**Background**

A firm rents walking-therapy equipment to clinics and families. It needs a children's gait trainer: powered leg supports in a wheeled frame, which hold the child up and move the legs through a walk. Each unit goes to a new child every few weeks. It travels by van and is wiped down and knocked about on the way.

**Goals**

- Child up to 40 kg; hip to knee and knee to ankle each 250 to 290 mm; hips up to 300 mm wide; thigh girth 280 to 450 mm.
- Powered hip from 15° back to 90° forward; powered knee from within 10° of straight to 90°; both at 150°/s. The hip holds a limp, straight leg level.
- Toes must not drag.
- Hip height down to 400 mm for transfer, and up until the longest-legged child's soles clear the floor by 50 mm.
- Relieve a walking child of 15 kg while the hips rise and fall by 10 mm.
- One attendant can lower the child without power.
- Fitting to the next child by hand, in ten minutes. Pads come off for washing.
- Two hours' walking per charge, from 24 V.

**Constraints**

- Passes a 900 mm clear doorway with its wheels turned any way. Parked: at most 1,000 mm long, 1,250 mm high and 75 kg.
- Loads: 400 N on one foot support, 400 N on the back support, 400 N over the handrails, 300 N down on the push handle.
- The therapist reaches the legs from the front and sides.
- IEC 60601-1 and IEC 80601-2-78. Gaps that close between lifting unit and frame keep 25 mm for a finger (ISO 13854).
- 100 units a year, at a making cost of about €12,000.
- The maker has a general medical-equipment shop for metalwork, plastics, upholstery, finishing and electronics, with outside suppliers of castings, mouldings, composites, forgings, springs and catalogue drives.

## Design

**What the machine has to carry**

The child weighs 400 N. I allow 240 N for the lifting unit with its legs, so the lift holds 640 N. The longest-legged child has its hips 290 + 290 + 55 = 635 mm above the sole, so they must rise to 685 mm and come down to 400 mm. A limp straight leg held level is the hip's worst pose: 6.4 kg at 0.28 m gives 18 N m, and the machine's own leg, an estimated 3.8 kg at 0.35 m, adds 13 N m.

**1. Hold the child from behind**

A fixed overhead gantry must clear the head of a raised child about 1,200 mm tall, so it breaks the 1,250 mm limit. I carry the pelvis from behind instead. A box rides on two upright rods, and two arms reach forward to the hips, 300 mm ahead of the rods.

The frame stays open in front. The rear cabinet ties the two sides together. The front castors swivel 243 mm ahead of the hips, so the child's weight stays inside the wheelbase.

**2. A frame for vans and doorways**

Posts and base rails are 38 × 1.5 mm steel tube; handrails and braces are 32 × 2 mm. Aluminium would save mass, but the 75 kg limit doesn't need it here, and welded steel serves the cost aim. With 200 N on each handrail's tip, 420 mm beyond its brace, the tube sees 84 N m / 1,330 mm³ = 63 MPa.

The castors' swivels are 720 mm apart. With all pedals turned outward the width is 2 × (360 + 72) = 864 mm.

**3. Lifting and softness in one line**

A screw beside each rod would need two screws kept in step, and a spring in each. One 6 mm cord from a worm-gear winch does both jobs with one spring, in a tube on the box.

- The spring has 8.8 N/mm and is preloaded by 27 mm, or 238 N, which carries the empty unit. Its 25 mm of stroke adds 220 N, or 22 kg of relief.
- The drum gives 30 N m / 0.03 m = 1,000 N against the 640 N needed.
- A load brake holds the child without current. A wheel on the worm lowers by 2π × 30 / 30 = 6.3 mm a turn.

The overhang loads the guides. Taking all 640 N at the hips, 326 mm from the cord, gives 209 N m. Each sleeve has two ball bushes 80 mm apart, so each bush sees 1,300 N against 2,800 N static. The 25 mm rods see at most 68 MPa.

**4. One drive for four joints**

A linear actuator at the knee loses lever over a 100° swing, and its length would have to follow the thigh's. A rotary drive on the axis avoids both. Hips and knees share it, so 400 units a year, alike but for their leads and torque limits, serve the cost aim.

A 150 W frameless motor drives a 160:1 strain wave set: (0.30 − 0.02) × 160 × 0.63 = 28 N m at 180°/s. The driver allows peaks of 40 N m at the hip and 34 at the knee. One crossed roller ring takes the tilting moment from a loaded foot, 400 N × 91 mm = 36 N m, and keeps it off the thin gear cup.

A 5 mm pin in an arc slot is the hard stop, 3° beyond the software's range. At the hip's peak it sees 40 / 0.0255 = 1,570 N, or 80 MPa in shear. At the knee's stop the child's leg is just short of straight.

**5. Legs that grow by hand**

Pinned telescopic tubes adjust in steps and need the leg held while the pin is out. A threaded tube with a fluted nut moves 2 mm a turn and carries the load itself. A key stops twist and a lever locks it.

The thigh tube runs 50 mm ahead of the knee's axis, so spare length passes the drive. It is M22 × 2 in 7075, bored 12 mm. The hip's 40 N m and the foot's sideways 26 N m combine to 48 N m, about 90 MPa at the thread root beside the keyway.

One screw with right- and left-hand threads moves both hip arms alike, 3 mm a turn, from a handwheel at either end.

**6. Feet and cuffs**

The ankle has no motor. A spring lifts the level foot with 2.4 N m, and two set screws limit the swing to 20° up and 15° down. The 5 mm footplate in 7075 is estimated at 140 MPa with 400 N on the forefoot.

Thigh shells back only part of the limb, so the straps set the size and only cloth lies in the hollow of the knee. Collars slide on the tubes and clamp with wing screws. The cuffs' and shins' foams sit on hook tape. The back pads must get it too; the model only glues them yet.

**7. Power, leads and stopping**

A 24 V, 15 Ah battery lies in the cabinet. One hanging lead feeds a junction on the lifting unit. Each drive has its own lead and screw-locked plug there; the knees' leads have a coiled part for leg length and swing. The stop button's two contacts drop two relays in series.

The winch halts 65 mm above the lower end stop and 60 mm below the upper. The spring can use 25 mm of that, and at the bottom the sleeves' rims reach 5 mm past the sockets' tops before they stop, so 35 mm is left for a finger at either end. Halts 50 mm short of the stops would leave only 20 mm at the bottom, and 25 mm at the top with nothing over for the cord's stretch.

**Making, at 100 sets a year**

- Frame tubes: sawn, coped or bent, welded, powder coated.
- Cabinet, covers and panels: laser-cut sheet, folded where needed, so there are no press tools.
- Pelvis plates, arms, links and ankle blocks: milled aluminium. Hip links, knee brackets and ankle blocks are handed.
- Drive bodies, shafts, nuts and leg tubes: turned, then milled or drilled.
- Rod sleeves: one extruded section, sawn and bored 40 H7.
- Castor caps: moulded ABS with 1° of draft.
- Straps and covers: cut and sewn. Foams: cut.
- Bought: castors, gear sets, motors, bearings, guides, width screw, winch, battery, controller, connectors.

**Assembly and service**

1. Weld and coat the side frames and cabinet; bolt them together.
2. Build the pelvis box on the bench, with rails, arms, screw, spring, the cord knotted under its seat, and wired rear case.
3. Drop the rods from above through holders and sleeves into their sockets.
4. Fit the winch and wind the cord onto it; fit battery and boards; close the hood.
5. Build and run in the drives; join them into legs; bolt the legs to the arms and plug them in.
6. Fit the harness, zero the encoders and test with a dummy.

A drive's cap comes off with two set screws, which exposes its board and plugs. A whole leg leaves with four screws and two plugs; the same screws free its belt post.

**Check against the brief**

- Leg lengths: met, 220 to 320 mm. Hip width: met, 347 mm clear at the widest setting. Thigh girth: to be tested.
- Hip range: met, 19° back to 99° forward at the least favourable thigh length. Knee: met, at most 5.1° from straight, and to 103°. Speed: met, 180°/s.
- Level leg: to be tested as a lasting hold. Raising it the last few degrees takes about 31 N m against a lasting 28, which the 40 N m peak covers briefly; for how long is to be tested. Once the leg is still, the gear's friction no longer works against the motor, which the driver then eases to 31 / 160 = 0.19 N m. At a standstill that heats the worst phase as 0.19 × √2 = 0.27 N m would in turning, against 0.30. That is under a tenth to spare on an estimated leg, so the leg is to be weighed and the motor's heat measured.
- Toe clearance: to be tested.
- Hip height: met, 373 to 716 mm, so 81 mm under the longest leg.
- 15 kg relief: to be tested. The spring gives it on average, but over 10 mm of rise and fall it varies by ±44 N, and the damper ring's drag adds about 30 N either way. That is 73 to 221 N around the 147 N asked. The buyer is to say what swing is allowed; a smaller one needs a softer, longer spring and a looser ring.
- Lowering without power: to be tested, about 30 turns from full height for the shortest legs.
- Fitting by hand: met for lengths, width and cuffs. The toe spring is set once, at the works: the foot of a 40 kg child, 0.6 kg at 0.06 m, and its support, an estimated 0.7 kg at 0.03 m, ask 0.6 N m of its 2.4. Ten minutes: to be tested. Washable pads: met for the cuffs' and shins' foams, though each thigh pad is sewn to a strap that two screws hold; missed for the back pads until they have their tape.
- Two hours: to be tested; 360 Wh allows a 180 W average. 24 V: met.
- Doorway: met, 864 mm. Length: met, 906 mm with castors at their worst. Height: met, 1,094 mm with the lifting unit down.
- Mass: 58 kg estimated, possibly 65; to be weighed.
- Rated loads: to be tested, the push handle's sheet-metal root first.
- Wiping down and knocks in the van: to be tested. The drives' covers have open 3.2 mm vents and the hood 4 mm slots, which need baffles if water reaches a board.
- Access: met from the front, where no part of the frame crosses the 682 mm between the rails. From the sides, past the handrail and its brace, to be tested.
- Finger gaps: met under power, 65 − 25 − 5 = 35 mm between sleeve and socket at the foot of the rods, 60 − 25 = 35 mm at the top, and 27 mm behind the unit. At either end of the rods 10 mm is over for the cord's stretch, which is to be measured. Missed with the lowering wheel, which no switch halts: it can run the unit onto its stops at either end, so these must be shrouded or moved out of a finger's reach.
- IEC standards: to be tested.
- Cost: not costed. The shared drive, steel frame and folded sheet serve it, but parts and hours must be priced against the €12,000 before release.

Weak spots:

- A second hold for the child: missed. The child hangs on one cord, with no catch on the rods. The lifting unit must get one for each rod, within the 716 − 685 = 31 mm that the lift can spare above the sleeves, to grip if cord or winch fails. What trips the catches, and how they grip the hardened rods, is to be worked out; the unit's drop under 640 N is to be tested.
- The joints have no brakes, and with open windings only friction would slow a raised leg when power drops. The driver boards therefore short the motors' windings, through transistors that conduct without power, so that the leg sinks slowly; how hard this checks a leg in full swing is to be tested.
- The hard stops have no buffers, nor room for them: the 3° of overrun are 1.3 mm at the pin. The drivers therefore slow each joint ahead of its stop, and the controller drops the relays if one runs on; pin and gear are to be tested with a joint that runs in at 180°/s.
- A 320 mm thigh suits a child of about 1,300 mm, and many children of 40 kg are taller. Whether they must fit is a question for the buyer, not yet answered; if so, the thigh and shank tubes must grow, and the lift must rise higher to keep 50 mm under the soles.

The model below has no catches yet, and its lift's stops lie within a finger's reach. Both hold up its release, and so do the tests of the shorted windings and the hard stops.

design.py (build123d, millimetres) builds the pieces and their assembly, and ends with product, the parts list, where each made piece names the folder of its shop programs. Its other words: bodies: what moves as one, the first standing still; joins: how the copies of a body hold; joints: a tree, each at 0 in the pose drawn; stops: copies that meet at the end of a range; couples: gears, screws, belts and cables; rolls: how it runs on the floor; springs: their two ends; cables: drawn only; order: each copy with the way it comes from, and how far; show: about six seconds of the product at work; along: threaded on before the wire is fixed; carries: the load of its use; yearly: how many are made in a year; spec: the ratings, loads, sizes and flows of such a product; drives: what moves each axis; tools: tool points with their payload. Part 1 of 5:

FILE: design.py
"""Children's gait trainer: two powered legs on a lifting pelvis box, in a frame on four castors."""
from collections import defaultdict
from functools import cache
from math import asin, atan2, cos, degrees, hypot, radians, sin, tan

from build123d import *


# Frame. y = 0 runs through the front posts.
SIDE_X, RAIL_Z, REAR_POST_Y = 360, 105, 165
POST_D, POST_WALL, GRIP_D, GRIP_WALL, GRIP_BEND = 38, 1.5, 32, 2, 48
HANDRAIL_Z, HANDRAIL_REACH, HANDRAIL_DROP = 700, 525, 123
BRACE_Y, BRACE_ANGLE = -463, 59
BRACE_LENGTH = (HANDRAIL_Z - RAIL_Z) / sin(radians(BRACE_ANGLE))
POST_COPE, GRIP_COPE, BRACE_COPE = 8, 12, 8  # from the other tube's axis to the tips of a coped end
CASTOR_Y, WHEEL_D, TRAIL = (-543, 220), 75, 25
BLOCK, BLOCK_LENGTH, CASTOR_BOLTS, CASTOR_PLATE_T = 38, 44, (17, 14), 3  # the castor's nuts lie outside its crown
RAIL_LENGTH = CASTOR_Y[1] - CASTOR_Y[0] - BLOCK_LENGTH
PLUG_HEAD = 3
BLANKS = [(z, a) for z in (857, 907) for a in (-30, 30)]
PANEL_T, PANEL_BAR, PANEL_BAR_Z, PANEL_SCREWS = 1.5, (10, 20), (142, 768), (35, 130)
PANEL_WIDTH = REAR_POST_Y - POST_D

# Cabinet. Its heights count from the underside of its floor.
CABINET_Z, SOFFIT, CABINET_TOP = 782, 172, 258
CABINET_X, CABINET_FRONT, RECESS_Y, SLOPE_Y = 379.5, -22, 80, 90
SKIN, BEAM_T, FASCIA_X = 1.5, 2, 322
APRON_Y, APRON_DROP, APRON_BOLTS = REAR_POST_Y + POST_D / 2, 92, (-45, -75)
CABINET_REAR = APRON_Y + 2 * SKIN
SLOPE_FOOT = CABINET_TOP - (CABINET_REAR - SLOPE_Y)
HOOD_SCREWS, HOOD_TOP_Y, HOOD_REAR_Z, HOOD_SIDE = (-240, -90, 90, 240), -6, -16, (CABINET_REAR - SKIN - 10, 146)
PUSH_X, PUSH_ROOT_Y, PUSH_LEG = 352, 162, 155
PUSH_ROOT_Z = CABINET_TOP - (PUSH_ROOT_Y - SLOPE_Y)
STOP_Y = 6
LEAD_AT, PLUG_LENGTH = (68, 100), 48
SWITCH_AT, RESET_AT, CHARGE_AT, FUSE_AT, AERIAL_AT = (-290, 110), (-250, 110), (50, 110), (90, 110), (-100, 142)
PANEL_PARTS = {"Main switch": (20, SWITCH_AT), "Reset button": (12, RESET_AT), "Charge socket": (16, CHARGE_AT), "Charge fuse": (12, FUSE_AT), "Aerial": (12, AERIAL_AT)}
FLOOR_PLATE, FLOOR_PLATE_AT, FLOOR_PLATE_SCREWS = (50, 16, 3), (277, 91), 8.5
BATTERY_AT, BATTERY, STRAP_FOOT, STRAP_SCREWS = (232, 133), (200, 70, 110), 113, 12
BOARD_AT, POWER_BOARD, POWER_HOLES = (-284, 134), (130, 96), (59, 42)
POWER_PLUGS = {"battery": (-52, 28), "lead": (52, 28), "CAN": (44, 41), "winch": (57, 5), "resistor": (57, -27), "stop": (-45, -42), "reset": (-31, -42), "top": (-21, -42), "slack": (-11, -42),
               "controller": (14, -42)}
CONTROLLER_AT, RESISTOR_AT = (-165, 118), (-165, 165)

# Lift
ROD_X, ROD_D, ROD_FOOT, ROD_LENGTH = 292, 25, 235, 750
SOCKET_D, SOCKET_TOP, CLAMP_Z, CLAMP_HEIGHT, CLAMP_GAP = 30, 339, 221, 42, 0.5
CLAMP_SCREWS = 12
LIFT = (-260, 208)
CORD_Y, CORD_D, CORD_HOLE = 26, 6, 20
PULLEY_R, PULLEY_Z, DRUM_R, DRUM_Y, DRUM_Z = 25, 219, 30, 126, 46
WINCH_X, BULKHEAD_X, BULKHEAD_T, WINCH_BOLTS = -7, 25, 3, 32  # the drum stands so far aside that the cord leaves it within 2 degrees of square
GEARBOX, GEARBOX_DEPTH, WORM_AT, WORM_RATIO = 80, 46, (42, 27), 30  # the worm lies so far above the shaft, and so far from the mounting face
LOWERING_D, LOWERING_HUB = 80, 20  # the wheel on the worm's end lowers the child without power, by 6.3 mm a turn
SLACK_AT, SLACK_SCREWS, TOP_SWITCH_AT, HEIGHT_SENSOR_AT, SWITCH_MAGNET = (98.5, 122), 12, (-60, CORD_Y), (-140, CORD_Y), (30, 10)
# 8.8 N/mm: the preload of 238 N carries the empty carriage, and the stroke takes the hips' rise and fall at up to 22 kg of support. Beyond that the cord holds the child directly
SPRING_D, SPRING_WIRE, SPRING_COILS, SPRING_FREE, SPRING_FITTED, BOUNCE = 42, 4.5, 9, 117, 90, 25
DAMPER, DAMPER_GROOVE = (38, 2.5), (38.6, 3.4)  # an O-ring on the spring's seat drags in the tube with about 30 N
LUG_TOP, LUG_T, SPRING_TUBE_D, SPRING_BORE, PLUG_DEEP, PLUG_SCREW = 70, 12, 48, 43, 12, 7

# Pelvis box. Its heights count from the width screw.
BOX_Z, BOX_X, BOX_HALF, BOX_FRONT, BOX_BACK = 668, 288, 74, -138, -26
END_T, BACK_T, SCREW_Y, TIE_Y, TIE_Z = 12, 10, -116, -120, 62
INSIDE_X, BACK_FACE = BOX_X - END_T, BOX_BACK - BACK_T
WINDOW_X, WINDOW_HALF = (100, 220), 52
GUIDE_Z, GUIDE_HOLES, GUIDE_HEIGHT, RUNNER_LENGTH, RUNNER_BOLTS = 44, (130, 190, 250), 24, 57, 13
SLIDER_T, ARM_T, ARM_SCREWS, NUT_BOLTS = 8, 12, (-18, 0, 18), 16
WIDTH, SCREW_LEAD, WIDTH_PIN = (-10, 40), 3, 8
SLEEVE_D, BUSH_D, BUSH_LENGTH, CLIP_SEAT, WING_T, WING_SCREWS = 46, 40, 58, 5, 12, (236, 258)
FINGER_GAP = 27  # between the rising case and the cabinet; ISO 13854 asks for 25
CASE_X, CASE_REAR, CASE_END_T = 220, RECESS_Y - FINGER_GAP, 8
PLUG_AT, JUNCTION_AT, JUNCTION_BOLTS, LEG_LEAD, LEG_PLUG_LENGTH = (-175, 25), (-105, -8), 30, 6.5, 40
LEG_SOCKETS = {drive: (-45 - 27 * k, 30) for k, drive in enumerate(("left hip", "left knee", "right knee", "right hip"))}
COVER_SCREWS, LUG_SCREWS = (-200, 0, 200), [(x, z) for x in (-12, 12) for z in (20, 60)]
BACK_POSTS = [(x, z) for x in (-38, 38) for z in (-45, 45)]
BACKREST_Y, BACKREST_T, BACKREST_Z, BACK_PAD, BACK_FOAM = -186, 6, 110, (212, 336), 20
SHOULDER_X, SHOULDER_WIDTH, STERNUM_Z = 68, 42, 190
BELT_Z, BELT_WIDTH, BELT_FRONT, CHEST_PANEL = 83, 76, -371, (172, 86)
CLOTH, STRAP_T, WEBBING, BINDING, BINDING_T = 3, 2, 1.5, 5, 1
SIDE_STRAP_Z, SIDE_STRAP_WIDTH, ADJUSTER, ADJUSTER_Z = 80, 38, (44, 50, 4), 140
STRAP_BAR, BAR_SCREWS, HARNESS_BARS = (46, 14, 4), 12, (252, 100)  # the bars that clamp a strap to a plate, and the heights of those on the backrest

# Legs, in the frame of a joint: x down the link, y to the rear, z outward from the output face.
FACE_X, HIP_Y, HIP_Z, LEG_PLANE = 157, -300, 568, -11
THIGH, SHANK, ADJUST = 235, 270, (220, 320)
HIP_OFFSET, KNEE_OFFSET = 28, 50  # the thigh tube lies this far ahead of each axis
# The angles count from the thigh tube, which leans 4 to 5.7 degrees ahead of the line from hip to knee: at the knee's hard stop the child's leg is just straight.
HIP_RANGE, KNEE_RANGE, ANKLE_RANGE, OVERRUN = (-15, 105), (9, 109), (-15, 20), 3
POSE = {"left": (-6, 15, 9), "right": (28, 11, 9)}  # hip flexion, knee flexion, toes up
EYE_R, HUB_R, HANGER_BOLTS = 40, 31, 11
HANGER_RISE = BOX_Z - HIP_Z
TUBE_D, TUBE_CORE, TUBE_BORE, TUBE_TOP, TUBE_END, SPIGOT, TUBE_PINS = 22, 12, 16, 43, 389, 35, (53, 69)
SLEEVE_SPAN, LEVER_AT, SLIP = (-6, 42), 4, 0.2
LEG_PITCH, THREAD_START, NUT_NECK, NUT_GROOVE = 2, 225, 10, (3.5, 2.7, 1.2)  # the groove's place on the neck, its width and its depth
KEY_WIDTH, KEYWAY, KEYWAY_DEEP, THIGH_KEY, SHANK_KEY = 6, 6.06, 3, (14, 34), (169.5, 183.5)  # DIN 6885 keys, and where they begin and end
SHANK_D, SHANK_SPAN, SOCKET_SPAN, SHANK_PIN, SHANK_LEVER = 25, (50, 185), (44, 86), 56, 165
ANKLE_ROD_D, ANKLE_ROD_UP, TAIL, TAIL_T, TANG, TANG_TOP, ANKLE_PIN_D = 18, 161, 39, 8, 12, 14, 8
CUFF_AT, CUFF_WIDTH, CUFF_SCREWS, CUFF_SCREW_Y, SHIN_AT = (99, 181), (70, 60), 7, 4, 100
COLLAR_KEY, COLLAR_KEYWAY, COLLAR_SLIT, COLLAR_PLAY, WING_LENGTH = (16, 4), 2, 1.2, 0.06, 30  # each collar is a slit clamp with a low key, 16 long and 4 high
THIGH_COLLAR_HALF, SHIN_COLLAR_HALF, WING_AT, THIGH_WING_SEAT, SHIN_WING_SEAT = 13, 12, 17, 17, 20  # the wing screw lies so far beside the tube's axis
CUFF_TRAVEL, SHIN_TRAVEL = [v - THIGH for v in ADJUST], 24  # the thigh's cuffs go up and down as far as the knee does
SHIN_X, SHIN_WIDTH, SHIN_SCREWS, COLLAR_SIDE, LOOP_X, LOOP_Z = 76, 64, 10, 22, 78, 48
FOOT_X, FOOT_WIDTH, HEEL, TOE, SOLE_DROP = 80, 86, 72, 126, 55
SOLE_T, FOOTPLATE_T, INSOLE_T = 8, 5, 6
ANKLE_FLOOR = SOLE_DROP - SOLE_T - FOOTPLATE_T
ANKLE_BLOCK, ANKLE_HALF, ANKLE_TOP, ANKLE_STOP_AT = (-54, 28), 16, 19, 24  # the block is as long and as wide as its spring needs
# 2.9 N/mm: the spring lifts the level foot with 2.4 N m, and a stride works its wire between 370 and 700 MPa
ANKLE_SPRING_D, ANKLE_SPRING_WIRE, ANKLE_SPRING_COILS, ANKLE_SPRING_FREE, ANKLE_SPRING_FITTED, ANKLE_SPRING_AT = 16, 1.8, 13, 69, 45, 30.5
SPRING_PLUG_D, SPRING_PLUG_PITCH, SPRING_PLUG_LENGTH, SPRING_PLUG_DEEP = 18, 1.5, 8, 12
ANKLE_BOLTS = [(y, z) for y in (-35, 23) for z in (-12, 12)]
LEG_X = FACE_X + LEG_PLANE
ARM_X = FACE_X + 11 + ARM_T / 2

# Joint drive
MOUNT, NECK_END, HOUSING_END, CAP_END = (1, 11), 20, 56, 82
HOUSING, HOUSING_R, CAP_D, ROOM_D, CAP_SEAT, CAP_BORE = 90, 22, 80, 85, 76, 72
VENT_D, VENT_COUNT, VENT_PITCH, VENT_ROWS, GROMMET_Z = 3.2, 7, 6.6, (28, 38, 47), 45
ROLLER, ROLLER_Z = (35, 60, 10), 9
GEAR_D, GEAR_Z, GEAR_RATIO, CUP_Z, MOTOR_Z = 70, 30, 160, 22, 36
STATOR_D, STATOR_Z, MOTOR_D, SHIELD_Z, BOARD_Z, BOARD_D = 50, 48, 62, 63, 73, 64
FRONT_BEARING_Z, REAR_BEARING_Z, MAGNET_TOP, MAGNET = 41, 62, 70.5, (4, 2)
DRIVER_PLUGS = {"supply": (1, 23), "motor": (-23, 0), "sensors": (1, -24)}  # under the board's rim, with their mouths outward
PLUG_PITCH, LEAD_CORE = 2, 1.4  # the cores are AWG 20, the largest that the plugs' contacts take; each bears 5 A
STOP_R, STOP_PIN, DOWEL, PIN_PRESS = 25.5, 5, 3, 0.03
LINK_BOLTS, LINK_DOWELS, MOUNT_BOLTS, MOUNT_DOWEL = (27, 6, 30), (34, 2, 0), (68, 6, 0), (68, 2, 90)  # circle, count, first angle
CUP_BOLTS, GEAR_BOLTS, SHIELD_BOLTS = (24, 9, 0), (62, 12, 15), (56, 3, 0)
COVER_BOLTS = [(x, y) for x in (-37, 37) for y in (-31, 31)]
LINK_SEAT, MOUNT_SEAT = -8.5, 5.5  # where the screw heads bear

PITCH = {3: 0.5, 4: 0.7, 5: 0.8, 6: 1, 8: 1.25, 10: 1.5, 12: 1.75}
CLEAR = {3: 3.4, 4: 4.5, 5: 5.5, 6: 6.6, 8: 9, 10: 11}
CLINCH_HOLE, CLINCH_BODY, STANDOFF_HOLE = {4: 5.4, 5: 6.4}, {4: 7.9, 5: 8.7}, 4.2
C = -0.5  # in an outline, a positive third number rounds the corner and a negative one chamfers it
X, Y, Z = Vector(1, 0, 0), Vector(0, 1, 0), Vector(0, 0, 1)
UP, DOWN = (Align.CENTER, Align.CENTER, Align.MIN), (Align.CENTER, Align.CENTER, Align.MAX)
CUT, KEEP = Mode.SUBTRACT, Mode.INTERSECT


# ---------------------------------------------------------------- features

def at(x=0, y=0, z=0, way=Z, along=None):
    return Plane((x, y, z), x_dir=along, z_dir=way).location


def circle_of(pattern, z=0):
    d, count, first = pattern
    return [(d / 2 * cos(a), d / 2 * sin(a), z) for a in (radians(first + 360 * k / count) for k in range(count))]


def four(u, v):
    return [(a, b) for a in (-u, u) for b in (-v, v)]


def course(points, closed=False):
    """The lines and arcs through the points, with their corners rounded or chamfered."""
    spots, runs = [Vector(*p[:2]) for p in points], []
    for k, p in enumerate(spots):
        r = points[k][2] if len(points[k]) > 2 else 0
        if not r:
            runs.append([p])
            continue
        a, b = (spots[k - 1] - p).normalized(), (spots[(k + 1) % len(spots)] - p).normalized()
        half = radians(a.get_angle(b)) / 2
        crown = [p + (a + b).normalized() * (r / sin(half) - r)] if r > 0 else []
        back = r / tan(half) if r > 0 else -r
        runs.append([p + a * back, *crown, p + b * back])
    edges = []
    for run, after in zip(runs, runs[1:] + [runs[0] if closed else runs[-1][-1:]]):
        if len(run) > 1:
            edges.append(Edge.make_three_point_arc(*run) if len(run) == 3 else Edge.make_line(*run))
        if (after[0] - run[-1]).length > 1e-6:
            edges.append(Edge.make_line(run[-1], after[0]))
    return edges


def outline(points):
    face = Face(Wire(course(points, closed=True)))
    return face if face.normal_at().Z > 0 else -face


def beside(points, gap):
    """The same course, a gap to its left."""
    spots, moved = [Vector(*p[:2]) for p in points], []
    ways = [(b - a).normalized() for a, b in zip(spots, spots[1:])]
    for p, given, a, b in zip(spots, points, ways[:1] + ways, ways + ways[-1:]):
        q = p + Z.cross(a + b) * (gap / (1 + a.dot(b)))
        moved.append((q.X, q.Y, given[2] - gap * (1 if a.cross(b).Z > 0 else -1)) if len(given) > 2 else (q.X, q.Y))
    return moved


def strip(points, t):
    """The section of a bent sheet whose middle follows the points."""
    return outline(beside(points, t / 2) + beside(points, -t / 2)[::-1])


def prism(face, plane, start, end, mode=Mode.ADD):
    """Extrudes a face along the axis that is square to the plane, between two coordinates on it."""
    axis = Vector(*map(abs, plane.z_dir))
    extrude(Pos(axis * start) * (plane * face), amount=end - start, dir=axis, mode=mode)


def slab(x, y, z, mode=Mode.ADD):
    with Locations((min(x), min(y), min(z))):
        Box(*(max(s) - min(s) for s in (x, y, z)), align=Align.MIN, mode=mode)


def boss(d, length, way, *spots, mode=Mode.ADD):
    with Locations(*[at(*p, way) for p in spots]):
        Cylinder(d / 2, length, align=UP, mode=mode)


def drill(d, depth, way, *mouths):
    """Holes; the way points out of the metal."""
    boss(d, depth, -way, *mouths, mode=CUT)


def tap(d, depth, way, *mouths):
    """Blind tapped holes, drilled two pitches deeper than their thread."""
    drill(d, depth, way, *mouths)
    drill(d - PITCH[d], depth + 2 * PITCH[d], way, *mouths)


def lead_in(d, way, *mouths, size=0.5):
    with Locations(*[at(*p, way) for p in mouths]):
        Cone(d / 2, d / 2 + size, size, align=DOWN, mode=CUT)


def turned(profile, mode=Mode.ADD):
    """A body of revolution about z; the profile gives diameters and heights."""
    revolve(Plane.XZ * outline([(p[0] / 2, *p[1:]) for p in profile]), Axis.Z, mode=mode)


def ring(bore, outside, length, z=0):
    with BuildPart() as p:
        turned([(bore, z), (outside, z), (outside, z + length), (bore, z + length)])
    return p.part


def band(points, t, width, corner=0):
    """A bent strip of sheet, cloth or foam, as wide as it runs along y; its two ends may have round corners."""
    with BuildPart() as p:
        prism(strip(points, t), Plane.XZ, -width / 2, width / 2)
        if corner:
            ends = [Vector(q[0], y, q[1]) for q in (points[0], points[-1]) for y in (-width / 2, width / 2)]
            fillet([e for e in p.edges() if any((e.center() - q).length < 0.01 for q in ends)], corner)
    return p.part


def edging(points, t=CLOTH):
    """The binding that is sewn along a strap's edge, on its left face."""
    return band(beside(points, (t + BINDING_T) / 2), BINDING_T, BINDING)


def toward(a, b, length):
    """The point that lies so far from one corner of an outline toward another."""
    a, b = Vector(*a[:2]), Vector(*b[:2])
    return tuple(a + (b - a).normalized() * length)[:2]


def pierced(part, d, way, *mouths):
    """A strap or shell with holes through one of its layers."""
    with BuildPart() as p:
        add(part)
        drill(d, 6, way, *mouths)
    return p.part


def bent_tube(points):
    path = Plane.XZ * Wire(course(points))
    with BuildPart() as p:
        with BuildSketch(Plane(path @ 0, z_dir=path % 0)):
            Circle(GRIP_D / 2)
            Circle(GRIP_D / 2 - GRIP_WALL, mode=CUT)
        sweep(path=path)
    return p.part


def mirrored(part, about=Plane.XZ):
    with BuildPart() as p:
        mirror(part, about)
    return p.part


# ---------------------------------------------------------------- side frames

def post_tube(start, end):
    turned([(POST_D - 2 * POST_WALL, start), (POST_D, start), (POST_D, end), (POST_D - 2 * POST_WALL, end)])


@cache
def make_base_rail():
    with BuildPart() as p:
        post_tube(-RAIL_LENGTH / 2, RAIL_LENGTH / 2)
    return p.part


FRONT_POST_TOP, REAR_POST_TOP = CABINET_Z + SOFFIT - PLUG_HEAD - RAIL_Z, CABINET_Z - PLUG_HEAD - RAIL_Z
BLANK_WAYS = [(z - RAIL_Z, Vector(cos(radians(a)), sin(radians(a)), 0)) for z, a in BLANKS]


@cache
def make_front_post():
    with BuildPart() as p:
        post_tube(POST_COPE, FRONT_POST_TOP)
        drill(POST_D, 2 * POST_D, X, (POST_D, 0, 0))
        for z, way in BLANK_WAYS:
            drill(6, 5, way, way * POST_D / 2 + Z * z)
    return p.part


@cache
def make_rear_post():
    with BuildPart() as p:
        post_tube(POST_COPE, REAR_POST_TOP)
        drill(POST_D, 2 * POST_D, X, (POST_D, 0, 0))
        drill(10.2, POST_D, X, *[(POST_D / 2, 0, CABINET_Z + z - RAIL_Z) for z in APRON_BOLTS])
    return p.part


@cache
def make_crush_tube():  # takes a bolt's load across the post
    return ring(7, 10, POST_D, -POST_D / 2)


POST_PLUG = [(8, 0), (POST_D, 0, C), (POST_D, -PLUG_HEAD), (34.7, -PLUG_HEAD), (34.7, -14, -1), (8, -14)]


@cache
def make_post_plug():
    with BuildPart() as p:
        turned(POST_PLUG)
    return p.part


HANDRAIL = [(GRIP_COPE, 0), (HANDRAIL_REACH, 0, GRIP_BEND), (HANDRAIL_REACH, -HANDRAIL_DROP)]


@cache
def make_handrail():
    tube = bent_tube(HANDRAIL)
    with BuildPart() as p:
        add(tube)
        drill(POST_D, 2 * POST_D, Z, (0, 0, POST_D))
    return p.part


HANDRAIL_PLUG = [(0, -14), (42, -14, 9), (42, 0, 3), (27.8, 0), (27.8, 16, -1), (22, 16), (22, -8), (0, -8)]


@cache
def make_handrail_plug():
    with BuildPart() as p:
        turned(HANDRAIL_PLUG)
    return p.part


BRACE_ACROSS = Vector(cos(radians(BRACE_ANGLE)), 0, -sin(radians(BRACE_ANGLE)))  # the way of rail and handrail
BRACE_ENDS = (GRIP_COPE / sin(radians(BRACE_ANGLE)), BRACE_LENGTH - BRACE_COPE / sin(radians(BRACE_ANGLE)))


@cache
def make_brace():
    with BuildPart() as p:
        with BuildSketch(Plane.YZ):
            Circle(GRIP_D / 2)
            Circle(GRIP_D / 2 - GRIP_WALL, mode=CUT)
        extrude(amount=BRACE_LENGTH + GRIP_D)
        for x, d, tip, keep in ((0, POST_D, BRACE_ENDS[0], Keep.TOP), (BRACE_LENGTH, GRIP_D, BRACE_ENDS[1], Keep.BOTTOM)):
            split(bisect_by=Plane(X * tip, z_dir=BRACE_ACROSS.cross(Y)), keep=keep)
            drill(d, 4 * d, BRACE_ACROSS, X * x + BRACE_ACROSS * 2 * d)
    return p.part


@cache
def make_castor_block():
    h = BLOCK / 2
    with BuildPart() as p:
        prism(outline([(-h, -h), (h, -h), (h, h, 12), (-h, h, 12)]), Plane.YZ, -BLOCK_LENGTH / 2, BLOCK_LENGTH / 2)
        drill(24, BLOCK_LENGTH, X, (BLOCK_LENGTH / 2, 0, 3))
        tap(5, 11.5, -Z, *[(x, y, -h) for x, y in four(*CASTOR_BOLTS)])
    return p.part


CAP_DRAFT, CAP_RIM, CAP_WALL, CAP_HALF = 1, -16, 2, 27


def drafted_hood(half, span, top, r, ends=()):
    """A box with round shoulders that stands on the cap's rim and narrows toward its top; the edges of its rear and front may be rounded too."""
    lean = (top - CAP_RIM) * tan(radians(CAP_DRAFT))
    with BuildPart() as p:
        prism(outline([(-half - lean, CAP_RIM), (half + lean, CAP_RIM), (half, top, r), (-half, top, r)]), Plane.YZ, span[0] - lean, span[1] + lean)
        prism(outline([(span[0] - lean, CAP_RIM), (span[1] + lean, CAP_RIM), (span[1], top), (span[0], top)]), Plane.XZ, -BLOCK, BLOCK, KEEP)
        for end, radius in zip((0, -1), ends):
            fillet(p.faces().sort_by(Axis.X)[end].edges().sort_by(Axis.Z)[1:], radius)
    return p.part


def cap_room():
    """What the block and the rail take up."""
    h, end = BLOCK / 2 + 0.05, CAP_HALF - CAP_WALL
    return drafted_hood(h, (-end - 0.8, end), h, 11.8, (0.8, 3)) + drafted_hood(h, (-end - 9, 0), h, 18.9)


@cache
def make_castor_cap():
    h = BLOCK / 2 + CAP_WALL
    outside, room = drafted_hood(h, (-CAP_HALF, CAP_HALF), h, 13.8, (1.2, 5)), cap_room()
    with BuildPart() as p:
        add(outside)
        add(room, mode=CUT)
    return p.part


@cache
def make_panel_bar():
    t, h = PANEL_BAR
    with BuildPart() as p:
        slab((POST_D / 2, POST_D / 2 + PANEL_WIDTH), (-t / 2, t / 2), (-h / 2, h / 2))
        drill(4, t, Y, *[(x, t / 2, 0) for x in PANEL_SCREWS])
    return p.part


@cache
def make_side_panel():
    front, rear, low, high = POST_D / 2, POST_D / 2 + PANEL_WIDTH, RAIL_Z + POST_D / 2, CABINET_Z - 0.5
    with BuildPart() as p:
        prism(outline([(front, low), (rear, low), (rear, high), (front, high)]), Plane.XZ, -PANEL_T / 2, PANEL_T / 2)
        slab((front, front + 14), (-2, 2), (CLAMP_Z - CLAMP_HEIGHT / 2 - 1, CLAMP_Z + CLAMP_HEIGHT / 2 + 1), CUT)
        drill(CLEAR[4], 4, Y, *[(x, 2, PANEL_BAR_Z[1]) for x in PANEL_SCREWS])
    return p.part


# ---------------------------------------------------------------- cabinet

WINCH_FACE = WINCH_X - BULKHEAD_X - BULKHEAD_T
WORM_X, WORM_Z, WORM_END = WINCH_FACE - WORM_AT[1], DRUM_Z + WORM_AT[0], APRON_Y - DRUM_Y  # the worm ends inside the hood


def floor_spots(centre, u, v, z=SKIN):
    return [(centre[0] + a, centre[1] + b, z) for a, b in dict.fromkeys(four(u, v))]


FLOOR_NUTS = {"battery": (BATTERY_AT, STRAP_FOOT, STRAP_SCREWS), "controller": (CONTROLLER_AT, 46, 0), "resistor": (RESISTOR_AT, 36, 0)}


@cache
def make_beam():
    web, lip, r = CABINET_FRONT + BEAM_T / 2, CABINET_TOP - SKIN - BEAM_T / 2, 1.5 * BEAM_T
    with BuildPart() as p:
        prism(strip([(4, lip), (web, lip, r), (web, SOFFIT + BEAM_T / 2, r), (RECESS_Y, SOFFIT + BEAM_T / 2)], BEAM_T), Plane.YZ, -CABINET_X, CABINET_X)
        for s in (-1, 1):
            slab((s * 369, s * 380), (-30, -11), (0, CABINET_TOP), CUT)
            slab((s * 270, s * 380), (-30, 10), (CABINET_TOP - 9, CABINET_TOP), CUT)
        slab((-22, 22), (-30, 10), (CABINET_TOP - 9, CABINET_TOP), CUT)
        drill(CLINCH_HOLE[4], 4, Z, *[(x, HOOD_TOP_Y, CABINET_TOP) for x in HOOD_SCREWS])
        drill(CLEAR[8], 4, -Z, (SIDE_X, 0, SOFFIT), (-SIDE_X, 0, SOFFIT))
        drill(30.3, 4, -Z, (ROD_X, 0, SOFFIT), (-ROD_X, 0, SOFFIT))
        drill(CORD_HOLE, 4, -Z, (0, CORD_Y, SOFFIT))
        drill(12.2, 4, -Z, (*TOP_SWITCH_AT, SOFFIT), (*HEIGHT_SENSOR_AT, SOFFIT))
    return p.part


@cache
def make_tray():
    m, r = SKIN / 2, 1.5 * SKIN
    section = [(RECESS_Y + m, SOFFIT + BEAM_T), (RECESS_Y + m, m, r), (APRON_Y + m, m, r), (APRON_Y + m, -APRON_DROP)]
    with BuildPart() as p:
        prism(strip(section, SKIN), Plane.YZ, -CABINET_X, CABINET_X)
        for s in (-1, 1):
            slab((s * 371, s * 380), (APRON_Y - 4, CABINET_REAR), (-APRON_DROP, 5), CUT)
        drill(CLEAR[8], SKIN, Z, *floor_spots((0, REAR_POST_Y), SIDE_X, 0))
        drill(CLINCH_HOLE[4], SKIN, Z, *[q for spots in FLOOR_NUTS.values() for q in floor_spots(*spots)])
        drill(CLINCH_HOLE[5], SKIN, Z, *floor_spots(FLOOR_PLATE_AT, FLOOR_PLATE_SCREWS, 0))
        drill(STANDOFF_HOLE, SKIN, Z, *floor_spots(BOARD_AT, *POWER_HOLES))
        drill(16.2, SKIN, Z, (*LEAD_AT, SKIN))
        drill(CLINCH_HOLE[4], SKIN, -Y, *[(x, APRON_Y, HOOD_REAR_Z) for x in HOOD_SCREWS])
        drill(CLEAR[6], SKIN, -Y, *[(s * SIDE_X, APRON_Y, z) for s in (-1, 1) for z in APRON_BOLTS])
    return p.part


@cache
def make_floor_plate():
    """It stiffens the floor at the battery's front edge."""
    return pad(*FLOOR_PLATE[:2], 3, FLOOR_PLATE[2], [(-FLOOR_PLATE_SCREWS, 0), (FLOOR_PLATE_SCREWS, 0)], CLEAR[5])


@cache
def make_left_cheek():
    x, y = CABINET_X + BEAM_T / 2, CABINET_FRONT - BEAM_T / 2
    side = [(-30, SOFFIT), (0, SOFFIT), (0, 0), (CABINET_REAR, 0), (CABINET_REAR, SLOPE_FOOT, 4), (SLOPE_Y, CABINET_TOP, 4), (-30, CABINET_TOP)]
    with BuildPart() as p:
        prism(strip([(FASCIA_X, y), (x, y, 11), (x, CABINET_REAR)], BEAM_T), Plane.XY, 0, CABINET_TOP)
        prism(outline(side), Plane.YZ, 0, 400, KEEP)
        drill(CLEAR[5], BEAM_T, -X, (CABINET_X, *HOOD_SIDE))
    return p.part


@cache
def make_right_cheek():
    return mirrored(make_left_cheek(), Plane.YZ)


@cache
def make_hood():
    half, r = CABINET_X - 0.3, 2 * SKIN
    outside = [(CABINET_FRONT + 0.3, CABINET_TOP), (SLOPE_Y, CABINET_TOP, r), (CABINET_REAR, SLOPE_FOOT, r), (CABINET_REAR, HOOD_REAR_Z - 10)]
    with BuildPart() as p:
        prism(strip(beside(outside, -SKIN / 2), SKIN), Plane.YZ, -half, half)
        fillet(p.faces().sort_by(Axis.Y)[0].edges().filter_by(Axis.Z), 10)
        for s in (-1, 1):
            slab((s * 350, s * 380), (APRON_Y, CABINET_REAR), (-30, 0), CUT)
        drill(22.3, SKIN, Z, (0, STOP_Y, CABINET_TOP))  # 22 mm control station hole, IEC 60947-5-1
        drill(CLEAR[4], SKIN, Z, *[(x, HOOD_TOP_Y, CABINET_TOP) for x in HOOD_SCREWS])
        drill(5, SKIN + 0.1, (Y + Z).normalized(), *[(s * PUSH_X, PUSH_ROOT_Y, PUSH_ROOT_Z) for s in (-1, 1)])
        drill(CLEAR[4], SKIN, Y, *[(x, CABINET_REAR, HOOD_REAR_Z) for x in HOOD_SCREWS])
        drill(LOWERING_HUB + 3, SKIN, Y, (WORM_X, CABINET_REAR, WORM_Z))
        for d, (x, z) in PANEL_PARTS.values():
            drill(d + 0.2, SKIN, Y, (x, CABINET_REAR, z))
        with BuildSketch(Plane.XZ.offset(-CABINET_REAR)):  # vents
            with Locations((-170, 40), (-170, 120)), GridLocations(12, 0, 8, 1):
                SlotOverall(36, 4, rotation=90)
        extrude(amount=SKIN, mode=CUT)
    return p.part


@cache
def make_hood_lug():
    with BuildPart() as p:
        Box(20, 20, 10, align=DOWN)
        drill(5, 10, Z, (0, 0, 0))
    return p.part


@cache
def make_fascia():
    with BuildPart() as p:
        slab((0.3 - FASCIA_X, FASCIA_X - 0.3), (CABINET_FRONT - 2, CABINET_FRONT), (SOFFIT, CABINET_TOP - 2))
    return p.part


PUSH_BAR = [(-PUSH_X, 0), (-PUSH_X, PUSH_LEG, GRIP_BEND), (PUSH_X, PUSH_LEG, GRIP_BEND), (PUSH_X, 0)]


@cache
def make_push_bar():
    return bent_tube(PUSH_BAR)


PUSH_PLATE = (40, 124, 5)  # leads the bar's moment into the hood's two bends


@cache
def make_push_plate():
    with BuildPart() as p:
        Box(*PUSH_PLATE)
    return p.part


@cache
def make_battery_strap():
    x, top, r = BATTERY[0] / 2 + 2.5, BATTERY[2] + SKIN / 2, 1.5 * SKIN
    clamp = band([(x - 30, top), (x, top, r), (x, SKIN / 2, r), (STRAP_FOOT + 7, SKIN / 2)], SKIN, 40, 3)
    return pierced(clamp, CLEAR[4], Z, *[(STRAP_FOOT, s * STRAP_SCREWS, SKIN) for s in (-1, 1)])


@cache
def make_power_board():
    with BuildPart() as p:
        with BuildSketch():
            Rectangle(*POWER_BOARD)
            with Locations(*four(*POWER_HOLES)):
                Circle(1.6, mode=CUT)
        extrude(amount=1.6)
    return p.part


# ---------------------------------------------------------------- lift

PULLEY_Y = CORD_Y + PULLEY_R
CORD_LEAN = degrees(atan2(DRUM_Y - PULLEY_Y, PULLEY_Z - DRUM_Z) + asin((DRUM_R - PULLEY_R) / hypot(DRUM_Y - PULLEY_Y, PULLEY_Z - DRUM_Z)))  # from the pulley to the drum's rear
SLACK_SPOTS = [(SLACK_AT[0], SLACK_AT[1] + s * SLACK_SCREWS) for s in (-1, 1)]
WINCH_SPOTS = [(DRUM_Y + a, DRUM_Z + b) for a, b in four(WINCH_BOLTS, WINCH_BOLTS)]


@cache
def make_bulkhead():
    wall, shelf, top = RECESS_Y + SKIN, SOFFIT + BEAM_T, PULLEY_Z + 20
    edge = [(wall, SKIN, -5), (168, SKIN), (168, 100, 20), (80, top, 15), (36, top, 15), (0, shelf), (wall, shelf)]
    with BuildPart() as p:
        with BuildSketch(Plane.YZ):
            add(outline(edge))
        extrude(amount=BULKHEAD_T / 2, both=True)
        drill(16, 4, X, (2, DRUM_Y, DRUM_Z))
        slab((-2, 2), (DRUM_Y - 3, DRUM_Y + 3), (DRUM_Z, DRUM_Z + 10), CUT)  # lets the shaft's key through
        drill(12.2, 4, X, (2, PULLEY_Y, PULLEY_Z))
        drill(8, 4, X, (2, *SLACK_AT))
        drill(CLEAR[4], 4, X, *[(2, *q) for q in SLACK_SPOTS])
        drill(CLINCH_HOLE[5], 4, X, *[(2, *q) for q in WINCH_SPOTS])
    return p.part


DRUM_CORE = 2 * DRUM_R - CORD_D
DRUM = [(14, -23.5, C), (30, -23.5), (30, -22.5), (80, -22.5, C), (80, -20), (DRUM_CORE, -20), (DRUM_CORE, 20), (80, 20), (80, 23.5, C), (14, 23.5, C)]  # the step passes the clinch nuts
CORD_ANCHOR, ANCHOR_DEEP, ANCHOR_SCREW = -16.5, 15, 17  # a set screw holds the cord's end in its hole; the dead turns leave it a tenth of the load
DRUM_KEY = (5, 9.3)  # DIN 6885 keyway for a 14 shaft


@cache
def make_drum():
    with BuildPart() as p:
        turned(DRUM)
        slab((0, DRUM_KEY[1]), (-DRUM_KEY[0] / 2, DRUM_KEY[0] / 2), (-24, 24), CUT)
        drill(CORD_D + 0.5, ANCHOR_DEEP, -Y, (0, -DRUM_CORE / 2, CORD_ANCHOR))
        tap(6, DRUM_CORE / 2 + 2, X, (DRUM_CORE / 2, -ANCHOR_SCREW, CORD_ANCHOR))
    return p.part


PULLEY_ROOT = 2 * PULLEY_R - CORD_D
PULLEY_ENDS = [WINCH_X + s * (BULKHEAD_X - 0.5) for s in (-1, 1)]
PULLEY = [(12, PULLEY_ENDS[0], C), (24, PULLEY_ENDS[0], C), (24, -8), (68, -8, C), (68, -5), (PULLEY_ROOT, -3.25), (PULLEY_ROOT, 3.25), (68, 5), (68, 8, C), (24, 8),
          (24, PULLEY_ENDS[1], C), (12, PULLEY_ENDS[1], C)]  # the groove is flared for the cord's slant; a slack cord can't pass between its rim and the hood
PIN_GRIP = 2 * (BULKHEAD_X + BULKHEAD_T)
PULLEY_PIN = [(0, -3), (18, -3, C), (18, 0), (11.9, 0), (11.9, PIN_GRIP, -0.3), (6.2, PIN_GRIP), (6.2, PIN_GRIP + 1.8), (8, PIN_GRIP + 1.8),
              (8, PIN_GRIP + 12, -1), (0, PIN_GRIP + 12)]


@cache
def make_pulley():
    with BuildPart() as p:
        turned(PULLEY)
    return p.part


@cache
def make_pulley_pin():
    with BuildPart() as p:
        turned(PULLEY_PIN)
    return p.part


@cache
def make_guide_rod():
    with BuildPart() as p:
        Cylinder(ROD_D / 2, ROD_LENGTH, align=UP)
        tap(8, 20, -Z, (0, 0, 0))
    return p.part


SOCKET_FOOT = CLAMP_Z - CLAMP_HEIGHT / 2 - ROD_FOOT
ROD_SOCKET = [(15, SOCKET_FOOT), (SOCKET_D, SOCKET_FOOT, C), (SOCKET_D, SOCKET_TOP - ROD_FOOT, C), (ROD_D + 0.1, SOCKET_TOP - ROD_FOOT, C), (ROD_D + 0.1, 0),
              (CLEAR[8], 0), (CLEAR[8], -14), (15, -14)]
HOLDER_DROP = CABINET_Z + SOFFIT - (BOX_Z + BOX_HALF + LIFT[1])  # the holder's flange is the upper stop, and shows under the beam
ROD_HOLDER = [(ROD_D + 0.3, -HOLDER_DROP, C), (SLEEVE_D, -HOLDER_DROP, C), (SLEEVE_D, 0), (30, 0), (30, 28, C), (ROD_D + 0.3, 28, -1)]


@cache
def make_rod_socket():
    with BuildPart() as p:
        turned(ROD_SOCKET)
    return p.part


@cache
def make_rod_holder():
    with BuildPart() as p:
        turned(ROD_HOLDER)
    return p.part


CLAMP_SPAN, CLAMP_LUG, SPOT_FACE = SIDE_X - ROD_X, 9, 9.5
CLAMP_SEAT = CLAMP_GAP + CLAMP_LUG - 1
CLAMP_FLUTE, CLAMP_FLUTES = (12, 7, 0.6), ((8, SOCKET_D / 2 + 12), (CLAMP_SPAN - 8.5, POST_D / 2 + 12))  # one lies beside each screw


def clamp_bolts(d, x):
    return [(x, y, z) for y, z in four(d / 2 + 6.5, CLAMP_SCREWS)]


@cache
def make_clamp_body():
    a, b, u, v = CLAMP_GAP, CLAMP_SPAN - CLAMP_GAP, SOCKET_D / 2 + 12, POST_D / 2 + 12
    half = [(a, u, 1), (16, u, 3), (22, 15, 8), (43, 15, 8), (51, v, 3), (b, v, 1)]
    with BuildPart() as p:
        with BuildSketch():
            add(outline(half + [(x, -y, r) for x, y, r in half[::-1]]))
            Circle(SOCKET_D / 2, mode=CUT)
            with Locations(((CLAMP_SPAN + SOCKET_D / 2 - POST_D / 2) / 2, 0)):
                Circle(8, mode=CUT)
            with Locations((CLAMP_SPAN, 0)):
                Circle(POST_D / 2, mode=CUT)
        extrude(amount=CLAMP_HEIGHT / 2, both=True)
        tap(5, 11, -X, *clamp_bolts(SOCKET_D, a))
        tap(5, 11, X, *clamp_bolts(POST_D, b))
        for x, y in CLAMP_FLUTES:
            with BuildSketch(Plane.XZ.offset(y), Plane.XZ.offset(-y)), Locations((x, CLAMP_SCREWS), (x, -CLAMP_SCREWS)):
                SlotOverall(*CLAMP_FLUTE[:2])
            extrude(amount=CLAMP_FLUTE[2], both=True, mode=CUT)
    return p.part


def clamp_cap(d):
    wide, top = d / 2 + 12, CLAMP_GAP + CLAMP_LUG
    with BuildPart() as p:
        with BuildSketch() as s:
            Circle(d / 2 + 4.5)
            Rectangle(2 * top, 2 * wide)
            Circle(d / 2, mode=CUT)
            split(bisect_by=Plane.YZ.offset(CLAMP_GAP))
            fillet([v for v in s.vertices() if abs(v.X - top) < 0.01 and abs(v.Y) < wide - 1], 5.5)
        extrude(amount=CLAMP_HEIGHT / 2, both=True)
        drill(CLEAR[5], top, X, *clamp_bolts(d, top))
        drill(SPOT_FACE, d, X, *clamp_bolts(d, CLAMP_SEAT + d))
    return p.part


@cache
def make_post_cap():
    return pierced(clamp_cap(POST_D), 5, X, (POST_D / 2 + 4.5, 0, 0))  # tapped for a set screw, which keeps the clamp from turning


@cache
def make_socket_cap():
    return clamp_cap(SOCKET_D)


# ---------------------------------------------------------------- pelvis box

WING_BOLTS = [(x - ROD_X, z) for x in WING_SCREWS for z in (-60, 60)]
CLIP_D, CLIP_T = 42.5, 1.85  # groove for a DIN 472 circlip of 40


def sleeve_section():
    with BuildSketch() as s:
        add(outline([(-66, -BOX_BACK, 1), (-66, -BOX_BACK - WING_T, 1), (-4, -BOX_BACK - WING_T), (-4, -BOX_BACK)]))
        Circle(SLEEVE_D / 2)
        fillet([v for v in s.vertices() if abs(Vector(v).length - SLEEVE_D / 2) < 0.01 and v.X < -10], 3)
    return s.sketch.face()


@cache
def make_sleeve():
    section = sleeve_section()
    with BuildPart() as p:
        prism(section, Plane.XZ, -BOX_HALF, BOX_HALF)
        drill(BUSH_D, 2 * BOX_HALF, Y, (0, BOX_HALF, 0))  # H7 for ball bushes 25 x 40 x 58, ISO 10285
        for way in (Y, -Y):
            boss(CLIP_D, CLIP_T, way, way * (BOX_HALF - CLIP_SEAT), mode=CUT)
            lead_in(BUSH_D, way, way * BOX_HALF)
        drill(CLEAR[6], WING_T, Z, *[(x, y, -BOX_BACK) for x, y in WING_BOLTS])
    return p.part


SPACER_HALF = BOX_HALF - CLIP_SEAT - BUSH_LENGTH
BUSH_SPACER = [(32, -SPACER_HALF), (BUSH_D - 0.2, -SPACER_HALF, C), (BUSH_D - 0.2, SPACER_HALF, C), (32, SPACER_HALF)]


@cache
def make_bush_spacer():
    with BuildPart() as p:
        turned(BUSH_SPACER)
    return p.part


PLATE_HALF, BACK_MIDDLE = BOX_HALF - SKIN, BOX_BACK - BACK_T / 2

CASE_END_X, CASE_BOLTS, CASE_SCREW_Y = CASE_X - CASE_END_T / 2, (-22, 22), 20
WIDTH_STOPS = [(ARM_X + reach + s * (RUNNER_LENGTH / 2 + WIDTH_PIN / 2), -GUIDE_Z + 13) for reach, s in zip(WIDTH, (-1, 1))]


@cache
def make_back_plate():
    both = lambda spots: [(s * x, BOX_BACK, z) for s in (-1, 1) for x, z in spots]
    with BuildPart() as p:
        with BuildSketch(Plane.XZ.offset(-BOX_BACK)):
            Rectangle(2 * INSIDE_X, 2 * PLATE_HALF)
            with Locations((-125, 0), (125, 0)):
                RectangleRounded(150, 46, 12, mode=CUT)
        extrude(amount=BACK_T)
        drill(4, BACK_T, Y, *both([(x, z) for x in GUIDE_HOLES for z in (-GUIDE_Z, GUIDE_Z)]))
        drill(6, BACK_T, Y, *both([(x + ROD_X, z) for x, z in WING_BOLTS]))
        drill(CLEAR[6], BACK_T, Y, *[(x, BOX_BACK, z) for x, z in BACK_POSTS + LUG_SCREWS])
        drill(CLEAR[4], BACK_T, Y, *both([(CASE_END_X, z) for z in CASE_BOLTS]))
        drill(WIDTH_PIN - PIN_PRESS, BACK_T, Y, *both(WIDTH_STOPS))
        for s in (-1, 1):
            tap(5, 11, X * s, *[(s * INSIDE_X, BACK_MIDDLE, z) for z in (-TIE_Z, TIE_Z)])
            tap(4, 8, Z * s, *[(x, BACK_MIDDLE, s * PLATE_HALF) for x in COVER_SCREWS])
    return p.part


END_BOLTS = [(y, z) for y in (TIE_Y, BACK_MIDDLE) for z in (-TIE_Z, TIE_Z)]


@cache
def make_end_plate():
    """x runs to the rear, y up and z outward."""
    with BuildPart() as p:
        prism(outline([(BOX_FRONT, -BOX_HALF, 3), (BOX_BACK, -BOX_HALF), (BOX_BACK, BOX_HALF), (BOX_FRONT, BOX_HALF, 3)]), Plane.XY, 0, END_T)
        with BuildSketch(), Locations((-70, 0)):
            RectangleRounded(52, 120, 10)
        extrude(amount=END_T - 3, mode=CUT)
        drill(22, 6.2, -Z, (SCREW_Y, 0, 0))  # H7 for a 6900 bearing, with end float
        lead_in(22, -Z, (SCREW_Y, 0, 0))
        drill(18, END_T, -Z, (SCREW_Y, 0, 0))
        drill(CLEAR[5], END_T, -Z, *[(*q, 0) for q in END_BOLTS])
    return p.part


@cache
def make_tie_rod():
    with BuildPart() as p:
        Cylinder(5, 2 * INSIDE_X)
        for way in (Z, -Z):
            tap(5, 11, way, way * INSIDE_X)
    return p.part


def channel(open_y, closed_y, half_width):
    """A cover of top, wall and bottom."""
    z, y, r = BOX_HALF - SKIN / 2, closed_y + (SKIN / 2 if closed_y < open_y else -SKIN / 2), 1.5 * SKIN
    prism(strip([(open_y, z), (y, z, r), (y, -z, r), (open_y, -z)], SKIN), Plane.YZ, -half_width, half_width)


@cache
def make_box_cover():
    with BuildPart() as p:
        channel(BOX_BACK, BOX_FRONT, INSIDE_X - 0.3)
        with BuildSketch(Plane.XZ.offset(-BOX_FRONT)), Locations(*[(s * sum(WINDOW_X) / 2, 0) for s in (-1, 1)]):
            RectangleRounded(WINDOW_X[1] - WINDOW_X[0] + 2, 2 * WINDOW_HALF, 7)
        extrude(amount=-SKIN, mode=CUT)
        drill(17, SKIN, -Y, *[(x, BOX_FRONT, z) for x, z in BACK_POSTS])
        drill(CLEAR[4], 2 * BOX_HALF, Z, *[(x, BACK_MIDDLE, BOX_HALF) for x in COVER_SCREWS])
    return p.part


@cache
def make_rear_case():
    with BuildPart() as p:
        channel(BOX_BACK + 0.3, CASE_REAR, CASE_X)
        drill(CLEAR[4], 2 * BOX_HALF, Z, *[(s * CASE_END_X, CASE_SCREW_Y, BOX_HALF) for s in (-1, 1)])
        drill(CORD_HOLE, SKIN, Z, (0, CORD_Y, BOX_HALF))
        drill(16.2, SKIN, -Z, (*PLUG_AT, -BOX_HALF))
        drill(12.2, SKIN, -Z, *[(*q, -BOX_HALF) for q in LEG_SOCKETS.values()])
        drill(CLEAR[4], SKIN, -Z, *floor_spots(JUNCTION_AT, JUNCTION_BOLTS, 0, -BOX_HALF))
    return p.part


@cache
def make_case_end():
    rear = CASE_REAR - SKIN - 0.3
    with BuildPart() as p:
        prism(outline([(BOX_BACK, -PLATE_HALF), (rear, -PLATE_HALF, 3), (rear, PLATE_HALF, 3), (BOX_BACK, PLATE_HALF)]), Plane.XY, -CASE_END_T / 2, CASE_END_T / 2)
        with BuildSketch(Plane.XY.offset(-CASE_END_T / 2)), Locations((14, 0)):
            RectangleRounded(52, 118, 10)
        extrude(amount=CASE_END_T - 2, mode=CUT)
        tap(4, 8, -X, *[(BOX_BACK, y, 0) for y in CASE_BOLTS])
        for way in (Y, -Y):
            tap(4, 8, way, X * CASE_SCREW_Y + way * PLATE_HALF)
    return p.part


PLUG_D, SPRING_TOP = SPRING_BORE - 0.3, -LUG_T - PLUG_DEEP  # the spring's heights count from the lug's top
SEAT_Z = SPRING_TOP - SPRING_FITTED
SEAT_FOOT = SEAT_Z - 12
TUBE_FOOT = SEAT_FOOT - PLUG_DEEP
TUBE_SCREWS = (-LUG_T - PLUG_SCREW, TUBE_FOOT + PLUG_SCREW)
SEAT_D, DAMPER_Z = SPRING_BORE - 0.4, (SEAT_FOOT + SEAT_Z) / 2
DAMPER_SIDES = [DAMPER_Z + s * DAMPER_GROOVE[1] / 2 for s in (-1, 1)]
SPRING_SEAT = [(24, SEAT_FOOT, C), (SEAT_D, SEAT_FOOT, -1), (SEAT_D, DAMPER_SIDES[0]), *[(DAMPER_GROOVE[0], z) for z in DAMPER_SIDES], (SEAT_D, DAMPER_SIDES[1]), (SEAT_D, SEAT_Z, -1),
               (31, SEAT_Z), (31, SEAT_Z + 30, -1), (20, SEAT_Z + 30), (20, SPRING_TOP - BOUNCE, -1), (7, SPRING_TOP - BOUNCE), (7, SEAT_Z + 18),
               (24, SEAT_Z + 18)]  # its room, 24 by 30, takes the cord's stopper knot
SPRING_CAP = [(6, TUBE_FOOT - 2), (SPRING_TUBE_D, TUBE_FOOT - 2, C), (SPRING_TUBE_D, TUBE_FOOT), (PLUG_D, TUBE_FOOT), (PLUG_D, SEAT_FOOT, C), (6, SEAT_FOOT)]


@cache
def make_lift_lug():
    leg, half, low, foot = BOX_BACK + LUG_T, SPRING_TUBE_D / 2, LUG_TOP - LUG_T, LUG_SCREWS[0][1] - 10
    with BuildPart() as p:
        prism(outline([(BOX_BACK, foot), (leg, foot), (leg, low), (CORD_Y + half, low), (CORD_Y + half, LUG_TOP), (BOX_BACK, LUG_TOP)]), Plane.YZ, -half, half)
        boss(PLUG_D, PLUG_DEEP, -Z, (0, CORD_Y, low))
        drill(10.2, LUG_T + PLUG_DEEP, Z, (0, CORD_Y, LUG_TOP))
        lead_in(10.2, Z, (0, CORD_Y, LUG_TOP), size=1)
        for way in (X, -X):
            tap(4, 7, way, way * PLUG_D / 2 + Vector(0, CORD_Y, LUG_TOP + TUBE_SCREWS[0]))
        for x, z in LUG_SCREWS:
            tap(6, 11.5, -Y, (x, BOX_BACK, z)) if z > low else drill(6, LUG_T, -Y, (x, BOX_BACK, z))
    return p.part


@cache
def make_spring_tube():  # greased inside
    tube = ring(SPRING_BORE, SPRING_TUBE_D, -LUG_T - TUBE_FOOT, TUBE_FOOT)
    with BuildPart() as p:
        add(tube)
        drill(CLEAR[4], SPRING_TUBE_D, X, *[(SPRING_TUBE_D / 2, 0, z) for z in TUBE_SCREWS])
    return p.part


@cache
def make_spring_cap():
    with BuildPart() as p:
        turned(SPRING_CAP)
        for way in (X, -X):
            tap(4, 7, way, way * PLUG_D / 2 + Z * TUBE_SCREWS[1])
    return p.part


@cache
def make_spring_seat():
    with BuildPart() as p:
        turned(SPRING_SEAT)
    return p.part


@cache
def make_lift_spring():
    return ring(SPRING_D - 2 * SPRING_WIRE, SPRING_D, SPRING_FITTED)


SLIDER_Y = BACK_FACE - GUIDE_HEIGHT
RUNNER_SPOTS = [(x, y + z) for z in (-GUIDE_Z, GUIDE_Z) for x, y in four(RUNNER_BOLTS, RUNNER_BOLTS)]


@cache
def make_slider():
    with BuildPart() as p:
        with BuildSketch():
            RectangleRounded(42, 2 * GUIDE_Z + 36, 4)
        extrude(amount=SLIDER_T)
        slab((-ARM_T / 2 - 0.03, ARM_T / 2 + 0.03), (-70, 70), (SLIDER_T - 2, SLIDER_T), CUT)
        drill(CLEAR[4], SLIDER_T, -Z, *[(*q, 0) for q in RUNNER_SPOTS])
        drill(CLEAR[6], SLIDER_T, -Z, *[(0, y, 0) for y in ARM_SCREWS])
    return p.part


ARM_ROOT, BLIND_T, ARM_HALF = SLIDER_Y - SLIDER_T + 2, 1.5, 42
ARM_STEP = BOX_FRONT + SKIN + 1 + BLIND_T


@cache
def make_hip_arm():
    """x runs to the rear, y up and z outward."""
    half = [(ARM_ROOT, 50, 0), (ARM_STEP, 50, 0), (ARM_STEP, ARM_HALF, 0), (-240, ARM_HALF, 8), (-250, 23, 20), (HIP_Y - 20, 23, 6)]
    with BuildPart() as p:
        with BuildSketch():
            add(outline(half + [(x, -y, r) for x, y, r in half[::-1]]))
            with Locations((-190, 0)):
                RectangleRounded(72, 44, 14, mode=CUT)
        extrude(amount=ARM_T / 2, both=True)
        drill(22, ARM_T, Z, (SCREW_Y, 0, ARM_T / 2))
        lead_in(22, -Z, (SCREW_Y, 0, -ARM_T / 2))
        drill(5, ARM_T, Z, *[(SCREW_Y, s * NUT_BOLTS, ARM_T / 2) for s in (-1, 1)])
        drill(CLEAR[6], ARM_T, Z, *[(HIP_Y + x, y, ARM_T / 2) for x, y in four(HANGER_BOLTS, HANGER_BOLTS)])
        tap(6, 16, X, *[(ARM_ROOT, y, 0) for y in ARM_SCREWS])
        drill(3, 3, -X, *[(HIP_Y - 20, *q) for q in four(13, 2.5)])
    return p.part


@cache
def make_blind():
    """It slides with the arm and keeps fingers out of the window."""
    left, right = WINDOW_X[0] - WIDTH[1] - 4 - ARM_X, WINDOW_X[1] - WIDTH[0] + 4 - ARM_X
    with BuildPart() as p:
        prism(outline([(x, z, 3) for x, z in ((left, -57), (right, -57), (right, 57), (left, 57))]), Plane.XZ, -BLIND_T / 2, BLIND_T / 2)
        slab((-ARM_T / 2 - 0.2, ARM_T / 2 + 0.2), (-1, 1), (-ARM_HALF - 1.5, ARM_HALF + 1.5), CUT)
    return p.part


@cache
def make_backrest_post():
    with BuildPart() as p:
        Cylinder(8, BACK_FACE - BACKREST_Y, align=UP)
        tap(6, 14, -Z, (0, 0, 0))
        tap(6, 14, Z, (0, 0, BACK_FACE - BACKREST_Y))
    return p.part


# ---------------------------------------------------------------- backrest and harness

def pad(width, height, corner, t, holes=(), d=0, slots=()):
    with BuildPart() as p:
        with BuildSketch():
            RectangleRounded(width, height, corner)
            if holes:
                with Locations(*holes):
                    Circle(d / 2, mode=CUT)
            if slots:
                with Locations(*slots):
                    SlotOverall(SIDE_STRAP_WIDTH + 8, max(6, 0.75 * t), mode=CUT)
        extrude(amount=t)
    return p.part


BACK_HOLES = [(x, z - BACKREST_Z) for x, z in BACK_POSTS]
BACK_SLOTS = [(s * SHOULDER_X, SIDE_STRAP_Z - BACKREST_Z) for s in (-1, 1)]


@cache
def make_backrest():
    plate = pad(BACK_PAD[0] + 24, BACK_PAD[1] + 16, 40, BACKREST_T, BACK_HOLES, CLEAR[6], BACK_SLOTS)
    with BuildPart() as p:
        add(plate)
        with BuildSketch(), Locations((0, 180 - BACKREST_Z)), GridLocations(66, 0, 3, 1):
            RectangleRounded(44, 100, 14)
        extrude(amount=BACKREST_T, mode=CUT)
        drill(4, BACKREST_T, -Z, *[(x + s * BAR_SCREWS, z - BACKREST_Z, 0) for x, _ in BACK_SLOTS for s in (-1, 1) for z in HARNESS_BARS])
    return p.part


@cache
def make_back_foam():
    return pad(*BACK_PAD, 32, BACK_FOAM, BACK_HOLES, 15, BACK_SLOTS)


@cache
def make_back_cover():
    return pad(*BACK_PAD, 32, 2, slots=BACK_SLOTS)


def clamping_bar(hole):
    return pad(*STRAP_BAR[:2], 3, STRAP_BAR[2], [(-BAR_SCREWS, 0), (BAR_SCREWS, 0)], hole)


@cache
def make_harness_bar():
    return clamping_bar(CLEAR[4])


@cache
def make_back_binding():
    u, v, r = BACK_PAD[0] / 2 + 1, BACK_PAD[1] / 2 + 1, 33
    return band([(0.3, -v), (u, -v, r), (u, v, r), (-u, v, r), (-u, -v, r), (-0.3, -v)], 2, BACK_FOAM + 2)


@cache
def make_pelvis_pad():
    return pad(BACK_PAD[0] - 8, 100, 28, 10)


STRAP_FRONT, SHOULDER_T = -346, 5
SHOULDER = [(BACKREST_Y + SHOULDER_T / 2, HARNESS_BARS[0] - 14), (BACKREST_Y + SHOULDER_T / 2, 304, 12), (-290, 270, 60), (STRAP_FRONT, 218, 30), (STRAP_FRONT, ADJUSTER_Z + ADJUSTER[0] / 2)]
